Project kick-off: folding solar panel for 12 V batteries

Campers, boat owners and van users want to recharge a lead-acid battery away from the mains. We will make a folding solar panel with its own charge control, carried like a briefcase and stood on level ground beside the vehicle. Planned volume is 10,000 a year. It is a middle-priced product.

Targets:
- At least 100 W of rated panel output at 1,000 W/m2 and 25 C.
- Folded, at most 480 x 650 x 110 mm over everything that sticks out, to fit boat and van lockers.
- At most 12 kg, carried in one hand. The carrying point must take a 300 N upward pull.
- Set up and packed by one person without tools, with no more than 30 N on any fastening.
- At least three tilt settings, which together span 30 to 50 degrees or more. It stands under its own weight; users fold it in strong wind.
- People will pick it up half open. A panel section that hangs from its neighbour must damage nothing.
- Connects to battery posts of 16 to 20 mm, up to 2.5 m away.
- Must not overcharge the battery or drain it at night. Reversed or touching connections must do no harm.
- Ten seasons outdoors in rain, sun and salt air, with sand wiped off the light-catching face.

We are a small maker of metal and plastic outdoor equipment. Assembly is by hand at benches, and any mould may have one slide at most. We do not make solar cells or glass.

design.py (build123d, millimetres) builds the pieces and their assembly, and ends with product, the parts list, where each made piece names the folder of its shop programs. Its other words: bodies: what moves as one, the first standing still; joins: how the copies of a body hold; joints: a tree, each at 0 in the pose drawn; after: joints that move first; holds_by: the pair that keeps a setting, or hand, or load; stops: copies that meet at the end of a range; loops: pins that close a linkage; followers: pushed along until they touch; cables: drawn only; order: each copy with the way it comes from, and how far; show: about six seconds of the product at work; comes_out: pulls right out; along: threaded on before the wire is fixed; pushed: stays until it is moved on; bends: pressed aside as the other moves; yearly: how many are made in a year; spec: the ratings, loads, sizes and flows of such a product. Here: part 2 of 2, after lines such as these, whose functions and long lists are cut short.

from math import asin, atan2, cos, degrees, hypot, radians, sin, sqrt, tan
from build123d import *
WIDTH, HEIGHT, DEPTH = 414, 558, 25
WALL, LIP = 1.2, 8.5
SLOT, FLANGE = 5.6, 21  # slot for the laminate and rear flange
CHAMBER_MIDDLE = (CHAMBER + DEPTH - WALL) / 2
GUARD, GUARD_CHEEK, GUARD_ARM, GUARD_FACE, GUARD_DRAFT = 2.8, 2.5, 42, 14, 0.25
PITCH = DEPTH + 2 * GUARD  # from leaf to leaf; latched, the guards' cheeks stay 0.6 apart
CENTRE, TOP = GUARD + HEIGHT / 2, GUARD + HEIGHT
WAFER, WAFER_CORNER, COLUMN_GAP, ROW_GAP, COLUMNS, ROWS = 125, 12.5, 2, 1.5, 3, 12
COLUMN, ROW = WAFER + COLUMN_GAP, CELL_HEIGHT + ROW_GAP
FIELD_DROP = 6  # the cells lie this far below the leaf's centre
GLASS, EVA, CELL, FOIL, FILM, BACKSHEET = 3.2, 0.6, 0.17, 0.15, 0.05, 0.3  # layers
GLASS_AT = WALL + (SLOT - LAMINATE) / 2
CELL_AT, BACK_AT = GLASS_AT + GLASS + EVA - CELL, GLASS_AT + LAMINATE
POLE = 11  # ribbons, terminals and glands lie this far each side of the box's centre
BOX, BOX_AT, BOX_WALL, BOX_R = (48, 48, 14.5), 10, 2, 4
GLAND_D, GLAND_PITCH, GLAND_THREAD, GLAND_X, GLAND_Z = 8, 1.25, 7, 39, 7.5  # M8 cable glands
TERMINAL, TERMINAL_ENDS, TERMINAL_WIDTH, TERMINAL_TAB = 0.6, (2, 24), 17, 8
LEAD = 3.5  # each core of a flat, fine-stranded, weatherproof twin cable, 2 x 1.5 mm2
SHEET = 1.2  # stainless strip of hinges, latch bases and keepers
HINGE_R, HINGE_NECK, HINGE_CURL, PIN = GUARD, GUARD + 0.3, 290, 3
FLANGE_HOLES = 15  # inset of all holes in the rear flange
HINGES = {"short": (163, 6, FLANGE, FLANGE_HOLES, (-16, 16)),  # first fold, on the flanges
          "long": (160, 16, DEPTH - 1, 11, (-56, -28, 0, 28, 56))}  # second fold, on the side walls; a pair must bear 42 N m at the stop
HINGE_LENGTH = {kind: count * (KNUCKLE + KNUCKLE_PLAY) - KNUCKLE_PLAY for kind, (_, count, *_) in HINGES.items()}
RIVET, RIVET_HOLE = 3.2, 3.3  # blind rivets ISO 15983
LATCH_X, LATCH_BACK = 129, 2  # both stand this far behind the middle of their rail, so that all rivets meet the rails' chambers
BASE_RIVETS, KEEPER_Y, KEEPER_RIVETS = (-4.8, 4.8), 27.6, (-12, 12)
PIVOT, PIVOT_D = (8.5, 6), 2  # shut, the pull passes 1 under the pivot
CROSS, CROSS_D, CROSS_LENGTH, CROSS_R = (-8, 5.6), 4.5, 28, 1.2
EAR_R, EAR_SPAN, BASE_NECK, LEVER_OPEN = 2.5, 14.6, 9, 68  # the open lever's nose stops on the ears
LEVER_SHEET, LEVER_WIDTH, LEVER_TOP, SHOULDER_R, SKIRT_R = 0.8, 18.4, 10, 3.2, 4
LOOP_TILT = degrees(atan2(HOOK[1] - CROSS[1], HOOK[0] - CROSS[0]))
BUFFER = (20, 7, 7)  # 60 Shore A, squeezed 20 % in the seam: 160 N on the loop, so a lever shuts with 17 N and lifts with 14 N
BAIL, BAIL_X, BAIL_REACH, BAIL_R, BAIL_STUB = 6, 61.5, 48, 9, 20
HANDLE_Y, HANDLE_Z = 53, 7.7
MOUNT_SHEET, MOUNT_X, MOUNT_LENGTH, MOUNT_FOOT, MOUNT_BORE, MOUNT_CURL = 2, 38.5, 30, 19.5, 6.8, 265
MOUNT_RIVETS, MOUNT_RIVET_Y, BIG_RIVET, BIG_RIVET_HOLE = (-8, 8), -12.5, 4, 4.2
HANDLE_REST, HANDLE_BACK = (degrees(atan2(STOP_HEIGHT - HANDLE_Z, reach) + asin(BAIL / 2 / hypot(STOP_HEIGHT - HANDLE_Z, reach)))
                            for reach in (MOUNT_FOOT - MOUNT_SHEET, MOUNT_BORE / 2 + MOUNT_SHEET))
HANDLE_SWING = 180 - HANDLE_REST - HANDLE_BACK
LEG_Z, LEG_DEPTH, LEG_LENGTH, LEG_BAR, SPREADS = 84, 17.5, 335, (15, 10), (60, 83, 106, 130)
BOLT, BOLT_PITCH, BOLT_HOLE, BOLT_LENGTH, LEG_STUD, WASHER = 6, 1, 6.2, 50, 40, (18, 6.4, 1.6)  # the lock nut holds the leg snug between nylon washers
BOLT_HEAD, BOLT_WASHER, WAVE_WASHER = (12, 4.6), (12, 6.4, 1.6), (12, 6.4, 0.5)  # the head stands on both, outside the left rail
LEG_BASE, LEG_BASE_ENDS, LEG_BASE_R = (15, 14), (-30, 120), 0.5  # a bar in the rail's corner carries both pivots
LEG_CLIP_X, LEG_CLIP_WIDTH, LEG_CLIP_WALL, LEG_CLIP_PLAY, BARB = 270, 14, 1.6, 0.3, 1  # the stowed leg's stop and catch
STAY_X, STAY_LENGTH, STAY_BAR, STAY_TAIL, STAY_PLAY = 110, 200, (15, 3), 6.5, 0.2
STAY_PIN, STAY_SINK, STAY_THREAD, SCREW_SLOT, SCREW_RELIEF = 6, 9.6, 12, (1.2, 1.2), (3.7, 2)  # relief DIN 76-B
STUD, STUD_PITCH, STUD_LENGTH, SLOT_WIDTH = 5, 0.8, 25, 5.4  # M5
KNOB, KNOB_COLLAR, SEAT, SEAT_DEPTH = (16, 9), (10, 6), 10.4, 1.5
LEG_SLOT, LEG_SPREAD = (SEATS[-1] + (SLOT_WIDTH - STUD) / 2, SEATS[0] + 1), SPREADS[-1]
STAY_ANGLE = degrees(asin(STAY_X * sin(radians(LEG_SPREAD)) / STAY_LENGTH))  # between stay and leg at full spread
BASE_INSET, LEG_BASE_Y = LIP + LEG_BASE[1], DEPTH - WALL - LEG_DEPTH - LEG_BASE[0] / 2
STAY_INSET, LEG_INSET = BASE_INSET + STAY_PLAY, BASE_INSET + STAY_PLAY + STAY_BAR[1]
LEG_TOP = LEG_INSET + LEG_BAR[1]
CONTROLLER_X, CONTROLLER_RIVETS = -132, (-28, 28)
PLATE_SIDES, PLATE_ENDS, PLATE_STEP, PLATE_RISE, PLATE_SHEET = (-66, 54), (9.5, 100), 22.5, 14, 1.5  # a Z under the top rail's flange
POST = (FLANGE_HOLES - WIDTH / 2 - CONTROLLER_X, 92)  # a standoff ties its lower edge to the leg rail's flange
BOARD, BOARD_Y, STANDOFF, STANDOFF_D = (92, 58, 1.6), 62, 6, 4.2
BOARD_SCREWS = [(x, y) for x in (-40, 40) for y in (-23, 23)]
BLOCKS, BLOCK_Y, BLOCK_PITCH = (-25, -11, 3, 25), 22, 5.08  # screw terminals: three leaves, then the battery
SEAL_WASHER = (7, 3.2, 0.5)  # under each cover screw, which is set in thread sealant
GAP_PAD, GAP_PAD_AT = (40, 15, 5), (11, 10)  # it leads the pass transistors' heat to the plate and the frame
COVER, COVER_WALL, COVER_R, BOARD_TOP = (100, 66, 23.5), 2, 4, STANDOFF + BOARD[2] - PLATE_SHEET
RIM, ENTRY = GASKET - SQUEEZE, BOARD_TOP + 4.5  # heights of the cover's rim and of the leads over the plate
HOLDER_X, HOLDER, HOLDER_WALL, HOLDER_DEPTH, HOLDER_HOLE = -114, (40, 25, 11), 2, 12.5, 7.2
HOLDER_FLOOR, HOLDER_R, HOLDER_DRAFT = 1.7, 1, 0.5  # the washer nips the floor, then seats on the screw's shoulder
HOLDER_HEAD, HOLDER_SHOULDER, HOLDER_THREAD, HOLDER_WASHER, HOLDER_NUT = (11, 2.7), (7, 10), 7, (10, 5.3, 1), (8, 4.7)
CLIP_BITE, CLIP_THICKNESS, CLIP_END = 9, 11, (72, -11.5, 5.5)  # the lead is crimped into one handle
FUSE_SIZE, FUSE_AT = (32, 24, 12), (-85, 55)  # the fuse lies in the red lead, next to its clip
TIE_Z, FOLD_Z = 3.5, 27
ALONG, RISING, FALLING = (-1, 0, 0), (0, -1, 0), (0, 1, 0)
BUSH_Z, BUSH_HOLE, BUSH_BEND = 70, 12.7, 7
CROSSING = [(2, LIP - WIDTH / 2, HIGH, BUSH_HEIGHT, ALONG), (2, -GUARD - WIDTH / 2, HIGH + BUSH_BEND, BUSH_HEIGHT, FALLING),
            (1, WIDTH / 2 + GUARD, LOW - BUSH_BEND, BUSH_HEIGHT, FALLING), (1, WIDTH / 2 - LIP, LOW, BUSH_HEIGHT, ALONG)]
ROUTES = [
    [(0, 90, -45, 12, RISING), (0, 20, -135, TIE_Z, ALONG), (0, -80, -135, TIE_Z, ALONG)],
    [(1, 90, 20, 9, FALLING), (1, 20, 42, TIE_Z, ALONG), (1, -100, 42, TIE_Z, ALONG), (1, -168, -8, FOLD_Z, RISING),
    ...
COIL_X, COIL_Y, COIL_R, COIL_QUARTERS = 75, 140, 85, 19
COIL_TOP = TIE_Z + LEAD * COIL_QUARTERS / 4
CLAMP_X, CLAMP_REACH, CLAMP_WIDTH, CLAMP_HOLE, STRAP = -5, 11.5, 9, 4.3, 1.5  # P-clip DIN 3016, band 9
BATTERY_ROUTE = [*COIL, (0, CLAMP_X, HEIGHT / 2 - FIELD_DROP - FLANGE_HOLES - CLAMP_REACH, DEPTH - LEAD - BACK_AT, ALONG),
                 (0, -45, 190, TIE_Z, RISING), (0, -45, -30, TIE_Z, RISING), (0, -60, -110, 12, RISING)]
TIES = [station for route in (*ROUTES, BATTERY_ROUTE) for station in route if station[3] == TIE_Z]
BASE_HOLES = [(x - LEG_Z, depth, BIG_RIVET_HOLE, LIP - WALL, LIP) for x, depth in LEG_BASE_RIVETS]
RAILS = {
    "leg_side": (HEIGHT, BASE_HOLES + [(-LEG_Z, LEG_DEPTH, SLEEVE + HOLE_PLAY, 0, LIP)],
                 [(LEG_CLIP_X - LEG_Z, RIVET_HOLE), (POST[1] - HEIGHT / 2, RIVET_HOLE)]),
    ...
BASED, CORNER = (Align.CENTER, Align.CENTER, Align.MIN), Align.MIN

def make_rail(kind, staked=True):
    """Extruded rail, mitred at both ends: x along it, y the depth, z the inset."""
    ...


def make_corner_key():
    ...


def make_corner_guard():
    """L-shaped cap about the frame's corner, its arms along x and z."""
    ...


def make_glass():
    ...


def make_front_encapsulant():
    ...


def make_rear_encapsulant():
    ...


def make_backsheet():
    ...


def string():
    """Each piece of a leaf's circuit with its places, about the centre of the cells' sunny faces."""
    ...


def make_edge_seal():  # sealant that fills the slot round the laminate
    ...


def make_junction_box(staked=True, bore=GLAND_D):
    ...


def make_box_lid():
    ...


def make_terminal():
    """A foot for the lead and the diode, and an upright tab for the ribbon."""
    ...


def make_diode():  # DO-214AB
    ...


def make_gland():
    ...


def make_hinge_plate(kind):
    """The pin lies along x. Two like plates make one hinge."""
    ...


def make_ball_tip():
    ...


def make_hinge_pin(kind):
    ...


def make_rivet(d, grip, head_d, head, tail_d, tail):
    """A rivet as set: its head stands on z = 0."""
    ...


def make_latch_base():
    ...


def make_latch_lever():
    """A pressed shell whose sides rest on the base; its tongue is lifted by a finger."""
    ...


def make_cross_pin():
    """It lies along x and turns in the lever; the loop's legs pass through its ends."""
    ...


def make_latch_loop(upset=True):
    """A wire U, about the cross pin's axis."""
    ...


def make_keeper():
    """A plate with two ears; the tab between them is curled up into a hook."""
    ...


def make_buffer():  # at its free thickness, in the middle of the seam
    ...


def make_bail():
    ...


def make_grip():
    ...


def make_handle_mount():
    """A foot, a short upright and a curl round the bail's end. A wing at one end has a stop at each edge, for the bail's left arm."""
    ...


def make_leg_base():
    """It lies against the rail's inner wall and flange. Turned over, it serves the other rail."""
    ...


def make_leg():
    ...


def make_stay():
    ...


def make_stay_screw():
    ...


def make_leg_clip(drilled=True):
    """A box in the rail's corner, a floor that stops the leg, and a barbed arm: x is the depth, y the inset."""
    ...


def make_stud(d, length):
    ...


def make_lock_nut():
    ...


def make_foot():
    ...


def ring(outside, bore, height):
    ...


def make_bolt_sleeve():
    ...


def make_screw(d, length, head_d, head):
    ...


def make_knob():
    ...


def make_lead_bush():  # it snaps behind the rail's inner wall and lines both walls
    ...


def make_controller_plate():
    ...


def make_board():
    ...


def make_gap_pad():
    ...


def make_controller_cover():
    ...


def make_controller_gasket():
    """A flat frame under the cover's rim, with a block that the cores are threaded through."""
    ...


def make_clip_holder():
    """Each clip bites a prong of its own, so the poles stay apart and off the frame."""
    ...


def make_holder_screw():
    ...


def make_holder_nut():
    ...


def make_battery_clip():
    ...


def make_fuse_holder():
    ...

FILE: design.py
def make_lead_clamp():  # a P-clip: its tab lies on the rail's flange, its ring grips both wires
    with BuildPart() as clamp:
        with BuildSketch(Plane.YZ):
            with Locations((-CLAMP_REACH, 0)):
                Rectangle(CLAMP_REACH + CLAMP_WIDTH / 2, SHEET, align=CORNER)
            with Locations((-CLAMP_REACH, -LEAD)):
                Circle(LEAD + SHEET)
                Circle(LEAD, mode=Mode.SUBTRACT)
        extrude(amount=CLAMP_WIDTH / 2, both=True)
        Cylinder(CLAMP_HOLE / 2, 2 * SHEET, mode=Mode.SUBTRACT)
    return clamp.part


def make_strap(width, height):  # closed round what it holds
    with BuildPart() as strap:
        Box(25, 25, STRAP, align=BASED)
        Box(16, width + 2 * STRAP, height + 2 * STRAP, align=BASED)
        with Locations((0, 0, STRAP)):
            Box(25, width, height, align=BASED, mode=Mode.SUBTRACT)
    return strap.part


def make_cable_clip():
    with BuildPart() as clip:
        Box(19, 19, TIE_Z - 2, align=BASED)
        Box(6, 2 * LEAD + 4, TIE_Z + 3.5, align=BASED)
        with Locations((0, 0, TIE_Z)):
            Box(6, 2 * LEAD + 1, 4, mode=Mode.SUBTRACT)
    return clip.part


# ---- Places

LEAVES = [Pos(0, GUARD, CENTRE), Pos(0, GUARD + PITCH + DEPTH, CENTRE) * Rot(0, 0, 180), Pos(0, GUARD + 2 * PITCH, CENTRE)]
FRONT, MIDDLE, REAR = LEAVES
BOTTOM_SIDE, LEFT_SIDE, TOP_SIDE, RIGHT_SIDE = (Rot(0, 90 * k, 0) * Pos(0, 0, -(WIDTH if k % 2 else HEIGHT) / 2) for k in range(4))
CORNERS = [side * Pos(-(HEIGHT if k % 2 else WIDTH) / 2, 0, 0) for k, side in enumerate((BOTTOM_SIDE, LEFT_SIDE, TOP_SIDE, RIGHT_SIDE))]
GRID = [(c, r) for c in range(COLUMNS) for r in range(ROWS)]
# Plus edges point up in the outer columns and down in the middle one. So end cells come in two hands:
# a plus cell has its cut corners at the plus edge, a minus cell at the minus edge.
PLUS_CELLS = [(c, r) for c, r in GRID if r % 3 == (2 if c % 2 else 0)]
MINUS_CELLS = [(c, r) for c, r in GRID if r % 3 == (0 if c % 2 else 2)]
MID_CELLS = [(c, r) for c, r in GRID if r % 3 == 1]
LINKS = [(c, r) for c, r in GRID if r < ROWS - 1]
HALF_TURNS = (Rot(0, 0, 0), Rot(0, 0, 180))


def layer(depth, drop=FIELD_DROP):
    """A layer of each leaf, about the centre of its cells."""
    return [leaf * Pos(0, depth, -drop) * Rot(-90, 0, 0) for leaf in LEAVES]


def cell_place(column, row):
    return Pos((column - (COLUMNS - 1) / 2) * COLUMN, (row - (ROWS - 1) / 2) * ROW)


def on_flange(side, along):
    """A hole in a rail's flange; z points out of the leaf's back."""
    return side * Pos(along, DEPTH, FLANGE_HOLES) * Rot(-90, 0, 0)


BOXES = layer(BACK_AT)
RIGHT_HINGES = [Plane((WIDTH / 2 + GUARD, PITCH, CENTRE + s * HINGES["short"][0]), (0, 0, -1), (0, 1, 0)).location for s in (-1, 1)]
LEFT_HINGES = [Plane((-WIDTH / 2 - GUARD, 2 * PITCH, CENTRE + s * HINGES["long"][0]), (0, 0, -1), (-1, 0, 0)).location for s in (-1, 1)]
HINGE_PLATES = {"short": RIGHT_HINGES + [h * Rot(0, 180, 0) for h in RIGHT_HINGES], "long": LEFT_HINGES + [h * Rot(0, 0, 180) for h in LEFT_HINGES]}
HINGE_RIVETS = {kind: [at * Pos(x, HINGE_R + across, SHEET - HINGE_R) for at in HINGE_PLATES[kind] for x in along] for kind, (*_, across, along) in HINGES.items()}
PINS = {kind: [h * Rot(0, 90, 0) for h in places[:2]] for kind, places in HINGE_PLATES.items()}
LATCH_SEATS = [Pos(-LATCH_X, 1.5 * PITCH, TOP) * Rot(0, 0, 180), Pos(LATCH_X, 1.5 * PITCH, TOP)]
LATCHES = [Pos(0, LATCH_BACK) * at for at in LATCH_SEATS]
LOOPS = [at * Pos(0, *CROSS) * Rot(LOOP_TILT, 0, 0) for at in LATCHES]
MOUNTS = [Pos(s * MOUNT_X, HANDLE_Y, TOP) for s in (-1, 1)]
HANDLE = Pos(0, HANDLE_Y, TOP + HANDLE_Z) * Rot(-HANDLE_REST, 0, 0)
LEG_SIDES = [(FRONT * LEFT_SIDE, 1), (REAR * RIGHT_SIDE, -1)]  # each leg's rail, and which way along it is down
LEG_PIVOTS = [side * Pos(-down * LEG_Z, LEG_DEPTH) * Rot(0, 0, 90 - 90 * down) for side, down in LEG_SIDES]
BOLT_SEAT = LEG_PIVOTS[0] * Rot(180, 0, 0)
LEG_CLIPS = [side * Pos(down * (LEG_CLIP_X - LEG_Z), 0) for side, down in LEG_SIDES]
STAYS = [at * Pos(STAY_X, 0, STAY_INSET) for at in LEG_PIVOTS]
STUDS = [at * Pos(STAY_LENGTH, 0) for at in STAYS]
CLAMP = on_flange(FRONT * BOTTOM_SIDE, CLAMP_X)
BUSHES = [side * Pos(-BUSH_Z, CHAMBER_MIDDLE) for side in (MIDDLE * RIGHT_SIDE, REAR * LEFT_SIDE)]
CONTROLLER = FRONT * Pos(CONTROLLER_X, DEPTH - WALL - PLATE_RISE, HEIGHT / 2) * Rot(-90, 0, 0)
COVER_PLACE = CONTROLLER * Pos(0, BOARD_Y, PLATE_SHEET)
HOLDER_PLACE = FRONT * BOTTOM_SIDE * Pos(HOLDER_X, HOLDER_DEPTH)
CLIPS = [HOLDER_PLACE * Plane((s * (HOLDER[0] - HOLDER_WALL) / 2, -CLIP_THICKNESS / 2, LIP + HOLDER[1] - CLIP_BITE), (0, 0, 1), (0, 1, 0)).location for s in (1, -1)]
FUSE = BOXES[0] * Pos(*FUSE_AT, STRAP + FUSE_SIZE[2] / 2)

if __name__ == "__main__":
    rail = {kind: make_rail(kind) for kind in RAILS}
    key, guard, seal = make_corner_key(), make_corner_guard(), make_edge_seal()
    glass, front_eva, rear_eva, backsheet = make_glass(), make_front_encapsulant(), make_rear_encapsulant(), make_backsheet()
    plus_cells, minus_cells, mid_cells, links, insulators, bridges, buses, ribbons, down_ribbons = (
        [leaf * at * piece for leaf in layer(CELL_AT) for at in places] for piece, places in string())
    box, lid, terminal, diode, gland = make_junction_box(), make_box_lid(), make_terminal(), make_diode(), make_gland()
    hinge_plate, pin, tip = {kind: make_hinge_plate(kind) for kind in HINGES}, {kind: make_hinge_pin(kind) for kind in HINGES}, make_ball_tip()
    base, lever, loop, keeper, mount = make_latch_base(), make_latch_lever(), make_latch_loop(), make_keeper(), make_handle_mount()
    rivet = make_rivet(RIVET, SHEET + WALL, 6.4, 1.1, 4.5, 2.5)
    clip_rivet, plate_rivet = (make_rivet(RIVET, WALL + t, 6.4, 1.1, 4.5, 2.5) for t in (LEG_CLIP_WALL, PLATE_SHEET))
    handle_rivet, base_rivet, clamp_rivet = (make_rivet(BIG_RIVET, WALL + t, 8, 1.3, 5.6, 3) for t in (MOUNT_SHEET, LEG_BASE[1], SHEET))
    pivot_pin, cross_pin = make_rivet(PIVOT_D, LEVER_WIDTH + 0.2, 3.5, 0.7, 3.2, 0.7), make_cross_pin()
    leg_base, leg, foot, leg_clip, washer, lock_nut = make_leg_base(), make_leg(), make_foot(), make_leg_clip(), ring(*WASHER), make_lock_nut()
    stay, stay_screw, stud, knob = make_stay(), make_stay_screw(), make_stud(STUD, STUD_LENGTH), make_knob()
    standoff, screw, seal_washer = ring(STANDOFF_D, 3, STANDOFF), make_screw(3, 8, 5.6, 2.4), ring(*SEAL_WASHER)
    bush, tie = make_lead_bush(), make_cable_clip()

    buffer, clip, strap = make_buffer(), make_battery_clip(), make_strap(2 * LEAD + 1, COIL_TOP)
    assembly = Compound(children=[
        FRONT * LEFT_SIDE * rail["leg_side"],  # Leg rail-1
        FRONT * RIGHT_SIDE * rail["flange_hinge"],  # Flange hinge rail-1
        MIDDLE * LEFT_SIDE * rail["flange_hinge"],  # Flange hinge rail-2
        *[side * rail["wall_hinge"] for side in (MIDDLE * RIGHT_SIDE, REAR * LEFT_SIDE)],  # Wall hinge rail
        REAR * RIGHT_SIDE * rail["rear_leg"],  # Rear leg rail-1
        FRONT * BOTTOM_SIDE * rail["front_bottom"],  # Front bottom rail-1
        *[leaf * BOTTOM_SIDE * rail["bottom"] for leaf in (MIDDLE, REAR)],  # Bottom rail
        FRONT * TOP_SIDE * rail["front_top"],  # Front top rail-1
        MIDDLE * TOP_SIDE * rail["handle"],  # Handle rail-1
        REAR * TOP_SIDE * rail["rear_top"],  # Rear top rail-1
        *[leaf * c * Pos(WALL, CHAMBER_MIDDLE, WALL) * Rot(90, 0, 0) * key for leaf in LEAVES for c in CORNERS],  # Corner key

        *[leaf * c * Pos(0, DEPTH / 2, 0) * Rot(180, 0, 0) * Rot(0, 90, 0) * guard for leaf in LEAVES for c in CORNERS],  # Corner guard
        *[at * seal for at in layer(WALL + SLOT / 2, 0)],  # Edge seal
        *[at * glass for at in layer(GLASS_AT, 0)],  # Glass
        *[at * front_eva for at in layer(GLASS_AT + GLASS, 0)],  # Front encapsulant
        *plus_cells,  # Plus end cell
        *minus_cells,  # Minus end cell
        *mid_cells,  # Mid cell
        *links,  # Cell link
        *bridges,  # Column bridge
        *buses,  # End bus
        *insulators,  # Insulator
        *ribbons,  # Lead ribbon
        *down_ribbons,  # Return ribbon
        *[at * rear_eva for at in layer(CELL_AT + CELL, 0)],  # Rear encapsulant
        *[at * backsheet for at in layer(BACK_AT - BACKSHEET, 0)],  # Backsheet
        *[at * box for at in BOXES],  # Junction box
        *[at * Pos(BOX_AT, 0, BOX[2]) * lid for at in BOXES],  # Box lid
        *[at * Pos(0, y, BOX_WALL) * terminal for at in BOXES for y in (-POLE, POLE)],  # Terminal
        *[at * Pos(10, 0, BOX_WALL + TERMINAL) * diode for at in BOXES],  # Bypass diode
        *[at * Pos(GLAND_X, y, GLAND_Z) * Rot(0, 90, 0) * Rot(0, 0, 30) * gland for at in BOXES for y in (-POLE, POLE)],  # Gland
        *[at * hinge_plate["short"] for at in HINGE_PLATES["short"]],  # Hinge plate
        *[at * hinge_plate["long"] for at in HINGE_PLATES["long"]],  # Long hinge plate
        *[at * pin["short"] for at in PINS["short"]],  # Hinge pin
        *[at * pin["long"] for at in PINS["long"]],  # Long hinge pin
        *[at * Rot(a, 0, 0) * Pos(0, 0, HINGE_LENGTH[kind] / 2 + 0.1) * tip for kind in HINGES for at in PINS[kind] for a in (0, 180)],  # Ball tip
        *[at * rivet for at in HINGE_RIVETS["short"]],  # Hinge rivet
        *[at * rivet for at in HINGE_RIVETS["long"]],  # Long hinge rivet
        *[at * base for at in LATCHES],  # Latch base
        *[at * lever for at in LATCHES],  # Latch lever
        *[at * loop for at in LOOPS],  # Latch loop
        *[at * Pos(LEVER_WIDTH / 2 + 0.1, *PIVOT) * Rot(0, 90, 0) * pivot_pin for at in LATCHES],  # Pivot rivet
        *[at * cross_pin for at in LOOPS],  # Cross pin
        *[at * Pos(0, KEEPER_Y) * keeper for at in LATCHES],  # Keeper
        *[at * Pos(x, 0, SHEET) * rivet for at in LATCHES for x in BASE_RIVETS],  # Base rivet
        *[at * Pos(x, KEEPER_Y, SHEET) * rivet for at in LATCHES for x in KEEPER_RIVETS],  # Keeper rivet
        *[at * Pos(0, (PITCH - BUFFER[2]) / 2, -1 - BUFFER[1] / 2) * Rot(-90, 0, 0) * buffer for at in LATCH_SEATS],  # Buffer
        HANDLE * make_bail(),  # Bail-1
        HANDLE * make_grip(),  # Grip-1
        *[at * mount for at in MOUNTS],  # Handle mount
        *[at * Pos(x, MOUNT_RIVET_Y, MOUNT_SHEET) * handle_rivet for at in MOUNTS for x in MOUNT_RIVETS],  # Handle rivet
        *[at * Pos(0, 0, LIP + LEG_BASE[1] / 2) * Rot(a, 0, 0) * leg_base for at, a in zip(LEG_PIVOTS, (0, 180))],  # Leg base
        *[side * Pos(down * x, depth, BASE_INSET) * base_rivet for side, down in LEG_SIDES for x, depth, *_ in BASE_HOLES],  # Leg base rivet
        LEG_PIVOTS[0] * make_bolt_sleeve(),  # Bolt sleeve-1
        BOLT_SEAT * ring(*BOLT_WASHER),  # Bolt washer-1
        BOLT_SEAT * Pos(0, 0, BOLT_WASHER[2]) * ring(*WAVE_WASHER),  # Wave washer-1
        BOLT_SEAT * Pos(0, 0, BOLT_WASHER[2] + WAVE_WASHER[2]) * make_screw(BOLT, BOLT_LENGTH, *BOLT_HEAD),  # Leg bolt-1
        LEG_PIVOTS[1] * Pos(0, 0, LIP + 1) * make_stud(BOLT, LEG_STUD),  # Leg stud-1
        *[at * Pos(0, 0, LEG_INSET) * leg for at in LEG_PIVOTS],  # Leg
        *[at * Pos(LEG_LENGTH, 0, LEG_INSET + LEG_BAR[1] / 2) * Rot(0, -90, 90) * foot for at in LEG_PIVOTS],  # Foot
        *[at * Pos(0, 0, z) * washer for at in LEG_PIVOTS for z in (LEG_INSET - WASHER[2], LEG_TOP)],  # Friction washer
        *[at * Pos(0, 0, z) * washer for at in LEG_PIVOTS for z in (BASE_INSET, LEG_TOP + WASHER[2])],  # Washer
        *[at * Pos(0, 0, LEG_TOP + 2 * WASHER[2]) * lock_nut for at in LEG_PIVOTS],  # Lock nut
        *[at * stay for at in STAYS],  # Stay
        *[at * Pos(0, 0, -STAY_PLAY) * stay_screw for at in STAYS],  # Stay screw
        *[at * stud for at in STUDS],  # Stud
        *[at * Pos(0, 0, STAY_BAR[1] + LEG_BAR[1] - SEAT_DEPTH) * knob for at in STUDS],  # Knob
        *[at * Plane.YZ.location * leg_clip for at in LEG_CLIPS],  # Leg clip
        *[on_flange(at, 0) * clip_rivet for at in LEG_CLIPS],  # Leg clip rivet
        *[BOXES[leaf] * Pos(x, y) * Rot(0, 0, 90 * d[1]) * tie for leaf, x, y, _, d in TIES],  # Cable clip
        *[BOXES[0] * Pos(COIL_X, COIL_Y + s * COIL_R) * strap for s in (-1, 1)],  # Strap
        *[at * bush for at in BUSHES],  # Lead bush
        CONTROLLER * make_controller_plate(),  # Controller plate-1
        *[CONTROLLER * Pos(x, FLANGE_HOLES, PLATE_RISE + WALL) * plate_rivet for x in CONTROLLER_RIVETS],  # Controller rivet
        CONTROLLER * Pos(*POST) * ring(STANDOFF_D, 3, PLATE_RISE),  # Post-1
        CONTROLLER * Pos(*POST, PLATE_RISE + WALL) * screw,  # Post screw-1
        *[CONTROLLER * Pos(x, BOARD_Y + y) * standoff for x, y in BOARD_SCREWS],  # Standoff
        COVER_PLACE * Pos(*GAP_PAD_AT) * make_gap_pad(),  # Gap pad-1
        CONTROLLER * Pos(0, BOARD_Y, STANDOFF) * make_board(),  # Board-1
        COVER_PLACE * make_controller_gasket(),  # Controller gasket-1
        COVER_PLACE * make_controller_cover(),  # Controller cover-1
        *[COVER_PLACE * Pos(x, y, BOARD_TOP + COVER_WALL) * seal_washer for x, y in BOARD_SCREWS],  # Seal washer
        *[COVER_PLACE * Pos(x, y, BOARD_TOP + COVER_WALL + SEAL_WASHER[2]) * screw for x, y in BOARD_SCREWS],  # Cover screw
        HOLDER_PLACE * Pos(0, 0, LIP) * Rot(0, 0, 90) * make_clip_holder(),  # Clip holder-1
        HOLDER_PLACE * Rot(180, 0, 0) * make_holder_screw(),  # Holder screw-1
        HOLDER_PLACE * Pos(0, 0, LIP + HOLDER_FLOOR) * ring(*HOLDER_WASHER),  # Holder washer-1
        HOLDER_PLACE * Pos(0, 0, LIP + HOLDER_FLOOR + HOLDER_WASHER[2]) * make_holder_nut(),  # Holder nut-1
        CLIPS[0] * clip,  # Black clip-1
        CLIPS[1] * clip,  # Red clip-1
        FUSE * make_fuse_holder(),  # Fuse holder-1
        BOXES[0] * Pos(*FUSE_AT) * make_strap(*FUSE_SIZE[1:]),  # Fuse strap-1
        CLAMP * make_lead_clamp(),  # Lead clamp-1
        CLAMP * Pos(0, 0, SHEET) * clamp_rivet,  # Clamp rivet-1
    ])


UP, DOWN, LEFT, RIGHT, BEHIND, AHEAD = [0, 0, 1], [0, 0, -1], [-1, 0, 0], [1, 0, 0], [0, 1, 0], [0, -1, 0]


def copies(name, count, group=0):
    """Names of the group-th run of count copies."""
    return [f"{name}-{group * count + k + 1}" for k in range(count)]


def point(place, *xyz):
    return list((place * Pos(*xyz)).position)


def way(place, *xyz):
    return list((Location((0, 0, 0), place.orientation) * Pos(*xyz)).position)


def put(what, side=None, travel=30, **more):
    return {"put": what, **({"from": side, "travel": travel} if side else {}), **more}


def made(folder, material, finish, **more):
    return {"folder": folder, "material": material, "finish": finish, **more}


def bought(name, material, finish, **more):
    return {"bought": name, "material": material, "finish": finish, **more}


# Rails of each leaf: bottom, left, top and right, as seen from the sun
LEAF_RAILS = [("Front bottom rail-1", "Leg rail-1", "Front top rail-1", "Flange hinge rail-1"),
              ("Bottom rail-1", "Flange hinge rail-2", "Handle rail-1", "Wall hinge rail-1"),
              ("Bottom rail-2", "Wall hinge rail-2", "Rear top rail-1", "Rear leg rail-1")]
LEG_RAILS = ["Leg rail-1", "Rear leg rail-1"]
CELLS = {"Plus end cell": PLUS_CELLS, "Minus end cell": MINUS_CELLS, "Mid cell": MID_CELLS}
LEAF_NAMES = ("front", "middle", "rear")
PER_LEAF = {"Corner key": 4, "Corner guard": 4, "Edge seal": 1, "Glass": 1, "Front encapsulant": 1, **{name: len(grid) for name, grid in CELLS.items()},
            "Cell link": len(LINKS), "Column bridge": 2, "End bus": 2, "Insulator": 2, "Lead ribbon": 2, "Return ribbon": 2, "Rear encapsulant": 1, "Backsheet": 1,
            "Junction box": 1, "Box lid": 1, "Terminal": 2, "Bypass diode": 1, "Gland": 2}
KEY_RAILS = [(0, 1), (2, 1), (2, 3), (0, 3)]  # the short and the long rail at each corner
HOLDER_STEPS = [put(["Holder screw-1"], DOWN), *[put([f"{name}-1"], UP) for name in ("Clip holder", "Holder washer", "Holder nut")]]


def leaf_build(i):
    """One leaf's copies, joins and steps of assembly."""
    n = {name: copies(name, count, i) for name, count in PER_LEAF.items()}
    cells = {at: copy for name, grid in CELLS.items() for at, copy in zip(grid, n[name])}
    rails, leaf, last = LEAF_RAILS[i], LEAVES[i], ROWS - 1
    (seal,), (front,), (rear,), (back,), (box,) = (n[k] for k in ("Edge seal", "Front encapsulant", "Rear encapsulant", "Backsheet", "Junction box"))
    foils = [n["Cell link"] + n["Insulator"], n["Column bridge"] + n["End bus"]]
    joins = [[front, piece, "glue"] for piece in n["Glass"] + list(cells.values())]
    joins += [[link, cells[c, r + k], "solder"] for link, (c, r) in zip(n["Cell link"], LINKS) for k in (0, 1)]
    joins += [[bridge, cells[at], "solder"] for bridge, pair in zip(n["Column bridge"], ([(1, 0), (2, 0)], [(0, last), (1, last)])) for at in pair]
    for k, end in enumerate([(0, 0), (2, last)]):
        joins += [[n["End bus"][k], cells[end], "solder"], [n["End bus"][k], n["Return ribbon"][k], "solder"],
                  [n["Return ribbon"][k], n["Lead ribbon"][k], "solder"], [n["Lead ribbon"][k], n["Terminal"][k], "solder"],
                  [box, n["Terminal"][k], "stake"], [n["Bypass diode"][0], n["Terminal"][k], "solder"]]
    joins += [[rear, piece, "glue"] for piece in [front, *cells.values(), *n["Insulator"], back]]
    joins += [[seal, piece, "glue"] for piece in [*n["Glass"], *rails]] + [[box, back, "glue"], [box, n["Box lid"][0], "glue"]]
    for key, guard, pair in zip(n["Corner key"], n["Corner guard"], KEY_RAILS):
        joins += [[piece, rails[k], how] for k in pair for piece, how in ((key, "stake"), (guard, "glue"))]
    n["Cable clip"] = [f"Cable clip-{k}" for k, tie in enumerate(TIES, 1) if tie[0] == i]
    joins += [[tie, back, "glue"] for tie in n["Cable clip"]]
    behind, left, right = way(leaf, 0, 1, 0), way(leaf, -1, 0, 0), way(leaf, 1, 0, 0)
    keys = n["Corner key"]
    steps = [put(n["Glass"]), *[put(pieces, behind) for pieces in ([front], list(cells.values()), *foils, n["Lead ribbon"], n["Return ribbon"], [rear], [back])],
             put([seal], in_place="poured")]  # the stack is laminated and cured before it is sealed and framed
    for rail, side in ((rails[1], left), (rails[3], right)):
        steps += [{"group": rail, "steps": leg_steps(LEG_RAILS.index(rail))}, put(["@" + rail], side, 60)] if rail in LEG_RAILS else [put([rail], side)]
    for k, (a, b), side in ((0, (0, 3), DOWN), (2, (1, 2), UP)):
        fittings = HOLDER_STEPS if rails[k] == "Front bottom rail-1" else []
        steps += [{"group": rails[k], "steps": [put([rails[k]]), put([keys[a]], left, 40), put([keys[b]], right, 40), *fittings]}, put(["@" + rails[k]], side, 50)]
    steps += [{"group": box, "steps": [put([box]), put(n["Terminal"], behind), put(n["Bypass diode"], behind), put(n["Gland"], right)]},
              put(["@" + box], behind), put(n["Box lid"] + n["Cable clip"], behind)]  # the leads are soldered in before the lid is bonded
    return [*rails, *sum(n.values(), [])], joins, steps


def leg_steps(k):
    """Leg k is built on its rail, on the bench."""
    n, inside, outside = k + 1, way(LEG_PIVOTS[k], 0, 0, 1), way(LEG_PIVOTS[k], 0, 0, -1)
    (under, over), (nylon_under, nylon_over) = copies("Washer", 2, k), copies("Friction washer", 2, k)
    pivot = [put(["Leg stud-1"], inside)] if k else [put([f"{name}-1"], outside, 60) for name in ("Bolt sleeve", "Bolt washer", "Wave washer", "Leg bolt")]
    stack = [[f"@stay {n}", under], [f"Stay screw-{n}", nylon_under], [f"Leg-{n}"], [nylon_over, f"Knob-{n}"], [over], [f"Lock nut-{n}"]]
    return [put([LEG_RAILS[k]]), put([f"Leg base-{n}"], inside), put(copies("Leg base rivet", 4, k), inside), *pivot,
            {"group": f"stay {n}", "steps": [put([f"Stay-{n}"]), put([f"Stud-{n}"], outside)]},
            *[put([piece], inside, 45) for pieces in stack for piece in pieces],
            put([f"Foot-{n}"], DOWN, 70), put([f"Leg clip-{n}"], AHEAD), put([f"Leg clip rivet-{n}"], BEHIND)]


def plate_steps(k, side):
    """The k-th pair of the first fold's plates is riveted to its leaf."""
    return [put(copies("Hinge plate", 2, k), side), put(copies("Hinge rivet", 4, k), side)]


def pin_steps(n, outer, inner, outward, inward):
    """A short pin takes its outer tip on the bench. The anvil bears on that tip while the inner one is pressed on."""
    return [{"group": f"pin {n}", "steps": [put([f"Hinge pin-{n}"]), put([outer], outward)]}, put([f"@pin {n}"], outward, 65), put([inner], inward)]


def long_hinge_steps(k):
    """A long hinge is pinned on the bench, then riveted to both leaves."""
    n, (lower, upper) = k + 1, copies("Ball tip", 2, k + 2)
    steps = [put([f"Long hinge plate-{n}"]), put([f"Long hinge plate-{n + 2}"], BEHIND), put([f"Long hinge pin-{n}"], UP, 150), put([lower], DOWN), put([upper], UP)]
    return [{"group": f"long hinge {n}", "steps": steps}, put([f"@long hinge {n}"], LEFT),
            put(copies("Long hinge rivet", 5, k) + copies("Long hinge rivet", 5, k + 2), LEFT)]


def latch_steps(k):
    """Lever, cross pin and loop are joined on the bench, hooked into the keeper and riveted to the base."""
    n, across = k + 1, way(LATCHES[k], 1, 0, 0)
    bench = [put([f"Latch lever-{n}"]), put([f"Cross pin-{n}"], across), put([f"Latch loop-{n}"], way(LOOPS[k], 0, 1, 0))]
    return [put([f"Latch base-{n}"], UP), put(copies("Base rivet", 2, k), UP), put([f"Keeper-{n}"], UP), put(copies("Keeper rivet", 2, k), UP),
            {"group": f"lever {n}", "steps": bench}, put([f"@lever {n}"], path=[way(LATCHES[k], 0, 5, 0), [0, 0, 30]]), put([f"Pivot rivet-{n}"], across)]


def cable(finish, *stations):
    """Stations are (leaf, place, point, direction), the last two in that place's axes."""
    return {"d": LEAD, "finish": finish, "through": [[LEAF_NAMES[leaf], point(at, *p), way(at, *d)] for leaf, at, p, d in stations]}

def at_controller(block, pole):
    """Up through the gasket into a screw terminal; pole 0 is plus."""
    x = BLOCKS[block] + (0.5 - pole) * BLOCK_PITCH
    return [(0, COVER_PLACE, (x, y, ENTRY), RISING) for y in (COVER[1] / 2 + 8, BLOCK_Y + 3)]


def paired(route, pole):
    """One pole's stations along a route, beside the other pole's; at the second fold, behind them."""
    beside = LEAD * (0.5 - pole)
    return [(k, BOXES[k], (x, y, z + beside) if (k, x, y, z, d) in CROSSING else (x + beside * d[1], y - beside * d[0], z), d) for k, x, y, z, d in route]

def lead(leaf, pole):
    """From a box's terminal through its gland to the controller."""
    y = (-POLE, POLE)[pole]
    start = [(leaf, BOXES[leaf], (x, y, z), RIGHT) for x, z in ((17, BOX_WALL + TERMINAL + LEAD / 2), (GLAND_X - 8, GLAND_Z), (GLAND_X + 18, GLAND_Z))]
    return cable(("red rubber", "black rubber")[pole], *start, *paired(ROUTES[leaf], pole), *at_controller(leaf, pole))


BUILDS = [leaf_build(i) for i in range(3)]
ALUMINIUM, STAINLESS = "aluminium 6063-T6", "stainless steel 304"
RAIL_NAMES = {"Leg rail": "leg_side", "Rear leg rail": "rear_leg", "Flange hinge rail": "flange_hinge", "Wall hinge rail": "wall_hinge", "Bottom rail": "bottom",
              "Front bottom rail": "front_bottom", "Front top rail": "front_top", "Rear top rail": "rear_top", "Handle rail": "handle"}
OPEN = {side: {f"{side} latch": LEVER_OPEN, f"{side} loop": LEVER_OPEN + 50} for side in ("left", "right")}
LEGS = [("front", LEG_PIVOTS[0], {**OPEN["left"], "first fold": 180}), ("rear", LEG_PIVOTS[1], {})]
MOUNT_SLIDE = MOUNT_X + MOUNT_LENGTH / 2 - BAIL_STUB + 0.5  # from the gap between the bail's ends
KNOB_FREE = 900  # degrees that lift a knob out of its seat

product = {
    "name": "Three-leaf folding solar charger",
    "yearly": 10000,
    "pieces": {
        **{name: made(f"{kind}_rail", ALUMINIUM, "anodised aluminium", set=True) for name, kind in RAIL_NAMES.items()},
        "Corner key": made("corner_key", ALUMINIUM, "aluminium"),
        "Corner guard": made("corner_guard", "ASA", "black plastic"),
        "Edge seal": bought("neutral-cure silicone sealant", "silicone", "white rubber"),
        "Glass": bought("tempered low-iron glass 409 x 553 x 3.2", "glass", "clear"),
        "Front encapsulant": made("front_encapsulant", "rubber", "clear"),  # EVA film
        "Rear encapsulant": made("rear_encapsulant", "rubber", "clear"),  # EVA film
        "Backsheet": made("backsheet", "PET", "white plastic"),  # stabilised solar grade, good to 105 C
        **{f"{pole} end cell": bought(f"back-contact solar cell 0.56 V 1.1 W, end third of a 125 mm wafer, corners cut at the {pole.lower()} edge",
                                      "silicon", "#06070b plastic", grams=2) for pole in ("Plus", "Minus")},
        "Mid cell": bought("back-contact solar cell 0.56 V 1.1 W, middle third of a 125 mm wafer", "silicon", "#06070b plastic", grams=2),
        "Cell link": made("cell_link", "copper", "tin"),
        "Column bridge": made("column_bridge", "copper", "tin"),
        "End bus": made("end_bus", "copper", "tin"),
        "Return ribbon": made("return_ribbon", "copper", "tin"),
        "Lead ribbon": made("lead_ribbon", "copper", "tin"),
        "Insulator": made("insulator", "PET", "white plastic"),
        "Junction box": made("junction_box", "PC V0", "black plastic", set=True),  # PPE
        "Box lid": made("box_lid", "PC V0", "black plastic"),
        "Terminal": made("terminal", "brass C260", "tin"),
        "Bypass diode": bought("Schottky diode 40 V 5 A, DO-214AB", "epoxy", "black plastic", grams=0.2),
        "Gland": bought("cable gland M8 x 1.25, IP68, for cables of 3 to 5 mm", "PA6", "black plastic",
                        threads=[{"male": True, "d": GLAND_D, "pitch": GLAND_PITCH, "from": [0, 0, 0], "to": [0, 0, -GLAND_THREAD]}]),
        "Hinge plate": made("hinge_plate", STAINLESS, "polished stainless steel"),
        "Hinge pin": made("hinge_pin", STAINLESS, "stainless steel"),
        "Long hinge plate": made("long_hinge_plate", STAINLESS, "polished stainless steel"),  # quarter-hard strip, yields at 500 MPa or more
        "Long hinge pin": made("long_hinge_pin", STAINLESS, "stainless steel"),
        "Ball tip": made("ball_tip", "stainless steel 303", "polished stainless steel"),
        **{f"{name} rivet": bought(f"blind rivet ISO 15983 {size}", STAINLESS, "stainless steel", set=True) for size, names in (
            ("3.2 x 6", ("Hinge", "Long hinge", "Base", "Keeper", "Controller", "Leg clip")), ("4 x 8", ("Handle", "Clamp")),
            ("4 x 20", ("Leg base",))) for name in names},
        "Pivot rivet": bought("semi-tubular rivet DIN 6791 2 x 20", STAINLESS, "stainless steel", set=True),
        "Cross pin": made("cross_pin", "brass C260", "nickel"),
        "Latch base": made("latch_base", STAINLESS, "polished stainless steel"),
        "Latch lever": made("latch_lever", STAINLESS, "polished stainless steel"),
        "Latch loop": made("latch_loop", STAINLESS, "polished stainless steel", set=True),
        "Keeper": made("keeper", STAINLESS, "polished stainless steel"),
        "Buffer": made("buffer", "rubber EPDM", "black rubber"),  # 60 Shore A
        "Bail": made("bail", "steel C45", "black paint"),
        "Grip": made("grip", "TPE", "#262626 rubber"),
        "Handle mount": made("handle_mount", "steel DC01", "black paint"),
        "Leg base": made("leg_base", ALUMINIUM, "anodised aluminium", threads=[
            {"male": False, "d": d, "pitch": pitch, "from": [x, 0, LEG_BASE[1] / 2], "to": [x, 0, -LEG_BASE[1] / 2]} for x, d, pitch in ((0, BOLT, BOLT_PITCH), (STAY_X, STUD, STUD_PITCH))]),
        "Leg": made("leg", ALUMINIUM, "anodised aluminium"),
        "Stay": made("stay", ALUMINIUM, "anodised aluminium"),
        "Stay screw": made("stay_screw", STAINLESS, "stainless steel",  # set in thread locker
                           threads=[{"male": True, "d": STUD, "pitch": STUD_PITCH, "from": [0, 0, -SCREW_RELIEF[1]], "to": [0, 0, -STAY_THREAD]}]),
        "Stud": {"bought": "STUD M5x25", "material": STAINLESS, "finish": "stainless steel"},  # self-clinching: its ribbed head is not drawn
        "Knob": bought("fluted knob M5 with brass bush, head 16, collar 10", "PA6", "black plastic",
                       threads=[{"male": False, "d": STUD, "pitch": STUD_PITCH, "from": [0, 0, 0], "to": [0, 0, KNOB[1] + KNOB_COLLAR[1]]}]),
        "Leg bolt": {"bought": "ISO7045 M6x50", "material": STAINLESS, "finish": "stainless steel"},
        "Bolt washer": {"bought": "ISO7089 M6", "material": STAINLESS, "finish": "stainless steel"},
        "Wave washer": {"bought": "DIN137 M6", "material": STAINLESS, "finish": "stainless steel"},
        "Leg stud": bought("threaded rod DIN 976 M6 x 40, set in thread locker", STAINLESS, "stainless steel",
                           threads=[{"male": True, "d": BOLT, "pitch": BOLT_PITCH, "from": [0, 0, 0], "to": [0, 0, LEG_STUD]}]),
        "Lock nut": {"bought": "ISO7040 M6", "material": STAINLESS, "finish": "stainless steel"},
        "Washer": bought("washer ISO 7093 M6", STAINLESS, "stainless steel"),
        "Friction washer": bought("nylon washer ISO 7093 M6", "PA6", "black plastic"),
        "Foot": made("foot", "rubber EPDM", "black rubber"),
        "Leg clip": made("leg_clip", "PA6", "black plastic", flexible=True),
        "Bolt sleeve": made("bolt_sleeve", STAINLESS, "stainless steel"),
        "Cable clip": bought("self-adhesive cable clip 19 x 19", "PA6", "black plastic"),
        **{name: bought("self-adhesive hook-and-loop strap, base 25 x 25", "PA6", "black plastic") for name in ("Strap", "Fuse strap")},
        "Lead clamp": bought("cushioned P-clip DIN 3016 6, band 9", STAINLESS, "stainless steel"),
        "Lead bush": bought("nylon snap bush for a 12.7 hole, bore 9.5, 10.3 long", "PA6", "black plastic", flexible=True),
        "Controller plate": made("controller_plate", "aluminium 5052-H32", "aluminium"),
        "Standoff": {"bought": "STANDOFF M3x6", "material": STAINLESS, "finish": "stainless steel"},
        "Board": made("board", "FR4", "green"),
        "Post": {"bought": "STANDOFF M3x14", "material": STAINLESS, "finish": "stainless steel"},
        "Gap pad": bought("self-adhesive thermal gap pad 3 W/mK, 40 x 15 x 5", "silicone", "grey rubber"),
        "Controller gasket": made("controller_gasket", "rubber EPDM", "black rubber"),  # 40 Shore A
        "Controller cover": made("controller_cover", "PC V0", "clear"),
        "Seal washer": {"bought": "NYLON M3", "material": "PA6", "finish": "white plastic"},
        **{f"{name} screw": {"bought": "ISO7045 M3x8", "material": STAINLESS, "finish": "stainless steel"} for name in ("Cover", "Post")},
        "Clip holder": made("clip_holder", "PA6-GF30", "black plastic"),
        "Holder screw": bought("slotted pan head shoulder screw DIN 923 M5 x 10, set in thread locker", STAINLESS, "stainless steel", threads=[
            {"male": True, "d": STUD, "pitch": STUD_PITCH, "from": [0, 0, -HOLDER_SHOULDER[1]], "to": [0, 0, -HOLDER_SHOULDER[1] - HOLDER_THREAD]}]),
        "Holder washer": {"bought": "ISO7089 M5", "material": STAINLESS, "finish": "stainless steel"},
        "Holder nut": {"bought": "ISO4032 M5", "material": STAINLESS, "finish": "stainless steel"},
        "Black clip": bought("battery clip 30 A, insulated", "steel", "black plastic", grams=25),
        "Red clip": bought("battery clip 30 A, insulated", "steel", "red plastic", grams=25),
        "Fuse holder": bought("inline fuse holder with 15 A blade fuse", "PVC", "black plastic", grams=12),
    },
    "bodies": {
        "front": [],
        "middle": BUILDS[1][0] + copies("Hinge plate", 2, 1) + copies("Hinge rivet", 4, 1) + copies("Long hinge plate", 2) + copies("Long hinge rivet", 10)
        + copies("Long hinge pin", 2) + copies("Ball tip", 4, 1) + copies("Latch base", 2) + copies("Base rivet", 4) + copies("Pivot rivet", 2)
        + copies("Handle mount", 2) + copies("Handle rivet", 4) + copies("Buffer", 2) + ["Lead bush-1"],
        "rear": BUILDS[2][0] + copies("Long hinge plate", 2, 1) + copies("Long hinge rivet", 10, 1) + copies("Keeper rivet", 2, 1)
        + copies("Friction washer", 2, 1) + copies("Washer", 2, 1) + copies("Leg base rivet", 4, 1) + ["Leg stud-1"]
        + [f"{name}-2" for name in ("Keeper", "Leg base", "Lock nut", "Stay screw", "Leg clip", "Leg clip rivet", "Lead bush")],
        "handle": ["Bail-1", "Grip-1"],
        **{f"{side} lever": [f"Latch lever-{k}"] for k, side in ((1, "left"), (2, "right"))},
        **{f"{side} loop": [f"Latch loop-{k}", f"Cross pin-{k}"] for k, side in ((1, "left"), (2, "right"))},
        **{f"{leaf} knob": [f"Knob-{k}"] for k, leaf in ((1, "front"), (2, "rear"))},
        **{f"{leaf} stay": [f"Stay-{k}", f"Stud-{k}"] for k, leaf in ((1, "front"), (2, "rear"))},
        **{f"{leaf} leg": [f"Leg-{k}", f"Foot-{k}"] for k, leaf in ((1, "front"), (2, "rear"))},
    },
    "joins": [join for _, joins, _ in BUILDS for join in joins]
    + [[pin, tip, "press"] for k, pin in enumerate(copies("Hinge pin", 2) + copies("Long hinge pin", 2)) for tip in copies("Ball tip", 2, k)]
    + [[standoff, "Controller plate-1", "press"] for standoff in copies("Standoff", 4) + ["Post-1"]]
    + [join for k in (1, 2) for join in ([f"Foot-{k}", f"Leg-{k}", "press"], [f"Stud-{k}", f"Stay-{k}", "press"], [f"Buffer-{k}", "Handle rail-1", "glue"],
                                         [f"Strap-{k}", "Backsheet-1", "glue"], [f"Lead bush-{k}", f"Wall hinge rail-{k}", "snap"],
                                         [f"Latch loop-{k}", f"Cross pin-{k}", "stake"])]
    + [["Grip-1", "Bail-1", "overmould"], ["Black clip-1", "Clip holder-1", "clamp"], ["Red clip-1", "Clip holder-1", "clamp"], ["Gap pad-1", "Controller plate-1", "glue"],
       ["Fuse strap-1", "Backsheet-1", "glue"], ["Fuse strap-1", "Fuse holder-1", "tie"]],
    "joints": [
        {"name": "first fold", "type": "hinge", "on": "front", "moves": "middle", "at": point(RIGHT_HINGES[0], 0, 0, 0), "axis": DOWN, "range": [0, 180],
         "after": OPEN["left"]},
        {"name": "second fold", "type": "hinge", "on": "middle", "moves": "rear", "at": point(LEFT_HINGES[0], 0, 0, 0), "axis": UP, "range": [0, 180],
         "after": OPEN["right"]},
        {"name": "handle", "type": "hinge", "on": "middle", "moves": "handle", "at": point(HANDLE, 0, 0, 0), "axis": LEFT, "range": [0, HANDLE_SWING], "holds_by": "hand"},
        # Shut, a lever is held on its base by the loop's pull past centre; it is lifted before the loop comes off
        *[{"name": f"{side} latch", "type": "hinge", "on": "middle", "moves": f"{side} lever", "at": point(at, 0, *PIVOT), "axis": way(at, -1, 0, 0),
           "range": [0, LEVER_OPEN], "holds_by": [f"Latch loop-{k}", f"Keeper-{k}"]} for k, (side, at) in enumerate(zip(OPEN, LATCHES), 1)],
        *[{"name": f"{side} loop", "type": "hinge", "on": f"{side} lever", "moves": f"{side} loop", "at": point(at, 0, *CROSS), "axis": way(at, 1, 0, 0),
           "holds_by": "hand"} for side, at in zip(OPEN, LATCHES)],
        *[{"name": f"{leaf} leg", "type": "hinge", "on": leaf, "moves": f"{leaf} leg", "at": point(at, 0, 0, LEG_INSET), "axis": RIGHT, "range": [0, LEG_SPREAD],
           "after": {**first, f"{leaf} knob": KNOB_FREE}, "holds_by": [f"Stay-{k}", f"Leg-{k}"]} for k, (leaf, at, first) in enumerate(LEGS, 1)],
        *[{"name": f"{leaf} stay", "type": "hinge", "on": leaf, "moves": f"{leaf} stay", "at": point(at, 0, 0, 0), "axis": RIGHT,
           "range": [0, LEG_SPREAD + STAY_ANGLE]} for (leaf, _, _), at in zip(LEGS, STAYS)],
        *[{"name": f"{leaf} knob", "type": "screw", "on": f"{leaf} stay", "moves": f"{leaf} knob", "at": point(at, 0, 0, 0), "axis": way(at, 0, 0, 1),
           "pitch": STUD_PITCH, "range": [0, 6120], "comes_out": True, "after": first} for (leaf, _, first), at in zip(LEGS, STUDS)],
    ],
    "stops": [{"joint": "first fold", "at": 0, "between": ["Buffer-1", "Front top rail-1"]},
              {"joint": "first fold", "at": 180, "between": ["Corner guard-4", "Corner guard-5"]},
              {"joint": "second fold", "at": 0, "between": ["Buffer-2", "Rear top rail-1"]},
              {"joint": "second fold", "at": 180, "between": ["Corner guard-8", "Corner guard-9"]},
              *[{"joint": "handle", "at": at, "between": ["Bail-1", "Handle mount-1"]} for at in (0, HANDLE_SWING)],
              *[{"joint": f"{side} latch", "at": at, "between": [f"Latch lever-{k}", f"Latch base-{k}"]} for k, side in enumerate(OPEN, 1) for at in (0, LEVER_OPEN)],
              *[{"joint": f"{leaf} leg", "at": LEG_SPREAD, "between": [f"Stud-{k}", f"Leg-{k}"]} for k, leaf in ((1, "front"), (2, "rear"))],
              *[{"joint": f"{leaf} leg", "at": 0, "between": [f"Leg-{k}", f"Leg clip-{k}"]} for k, leaf in ((1, "front"), (2, "rear"))]],
    # As a lever rises, its loop lies on the keeper, which turns it back on the cross pin; a finger then throws it up
    "followers": [{"joint": f"{side} loop", "between": [f"Latch loop-{k + 1}", f"Keeper-{k + 1}", *copies("Keeper rivet", 2, k)], "pushed": True} for k, side in enumerate(OPEN)],
    "bends": [[f"Leg clip-{k}", f"Leg-{k}"] for k in (1, 2)],
    "loops": [{"between": [f"{leaf} leg", f"{leaf} stay"], "type": "slot", "at": point(stud, 0, 0, 0), "axis": RIGHT, "along": DOWN}
              for (leaf, _, _), stud in zip(LEGS, STUDS)],
    "cables": [
        *[lead(leaf, pole) for leaf in range(3) for pole in (0, 1)],
        cable("red rubber", (0, CLIPS[1], CLIP_END, RIGHT), (0, FUSE, (-FUSE_SIZE[0] / 2, 0, 0), RIGHT)),
        cable("red rubber", (0, FUSE, (FUSE_SIZE[0] / 2, 0, 0), RIGHT), *paired(BATTERY_ROUTE, 0), *at_controller(3, 0)),
        cable("black rubber", (0, CLIPS[0], CLIP_END, RIGHT), (0, FUSE, (50, 25, 6), RIGHT), *paired(BATTERY_ROUTE, 1), *at_controller(3, 1)),
    ],
    "order": [
        *BUILDS[0][2],
        {"group": "controller", "steps": [put(["Controller plate-1"]), put([*copies("Standoff", 4), "Post-1"], AHEAD), *[put(pieces, BEHIND) for pieces in (
            ["Gap pad-1"], ["Board-1"], ["Controller gasket-1"], ["Controller cover-1"], copies("Seal washer", 4), copies("Cover screw", 4))]]},
        put(["@controller"], path=[[20, 0, -20], [0, 40, 0]]), put([*copies("Controller rivet", 2), "Post screw-1"], BEHIND),
        put(["Black clip-1", "Red clip-1"], UP), put(["Lead clamp-1", "Fuse strap-1", *copies("Strap", 2)], BEHIND), put(["Clamp rivet-1"], BEHIND),
        put(["Fuse holder-1"], RIGHT, 35),  # the strap is wrapped round it
        *plate_steps(0, BEHIND),
        {"group": "middle leaf", "steps": BUILDS[1][2] + plate_steps(1, AHEAD) + [put(["Lead bush-1"], RIGHT), put(["Buffer-1"], AHEAD), put(["Buffer-2"], BEHIND)]},
        put(["@middle leaf"], BEHIND, 60),
        *pin_steps(1, "Ball tip-1", "Ball tip-2", DOWN, UP), *pin_steps(2, "Ball tip-4", "Ball tip-3", UP, DOWN),
        {"group": "rear leaf", "steps": BUILDS[2][2] + [put(["Lead bush-2"], RIGHT)]},
        put(["@rear leaf"], BEHIND, 60), *long_hinge_steps(0), *long_hinge_steps(1),
        *[put([f"Corner guard-{k}"], way(at, -1, 0, -1)) for k, at in enumerate([leaf * corner for leaf in LEAVES for corner in CORNERS], 1)],
        *latch_steps(0), *latch_steps(1),
        {"group": "handle", "steps": [put(["Bail-1"]), put(["Grip-1"], UP),  # moulded over the bail
                                      *[put([f"Handle mount-{k}"], path=[[s * MOUNT_SLIDE, 0, 0], [0, 0, -30]]) for k, s in ((1, 1), (2, -1))]]},
        put(["@handle"], UP), put(copies("Handle rivet", 4), UP),
    ],
    "show": [
        *[{"move": {f"{side} {joint}": angle for side in OPEN for joint, angle in (("latch", lever), ("loop", loop))}, "seconds": 0.25}
          for lever, loop in ((20, 10), (45, 24), (LEVER_OPEN, 39), (LEVER_OPEN, LEVER_OPEN + 50))],
        {"move": {"first fold": 180}, "seconds": 1.4}, {"move": {"second fold": 180}, "seconds": 1.4},
        {"move": {"front knob": KNOB_FREE, "rear knob": KNOB_FREE}, "seconds": 0.4}, {"move": {"front leg": SPREADS[1], "rear leg": SPREADS[1]}, "seconds": 0.9},
        {"move": {"front knob": 0, "rear knob": 0}, "seconds": 0.4}, {"light": True, "seconds": 1},
    ],
    "spec": {"size": [426, 96, 580], "grams": 10000, "volts": 20, "watts": 120, "loads": [{"on": "Grip-1", "newtons": 300, "way": UP}]},
}
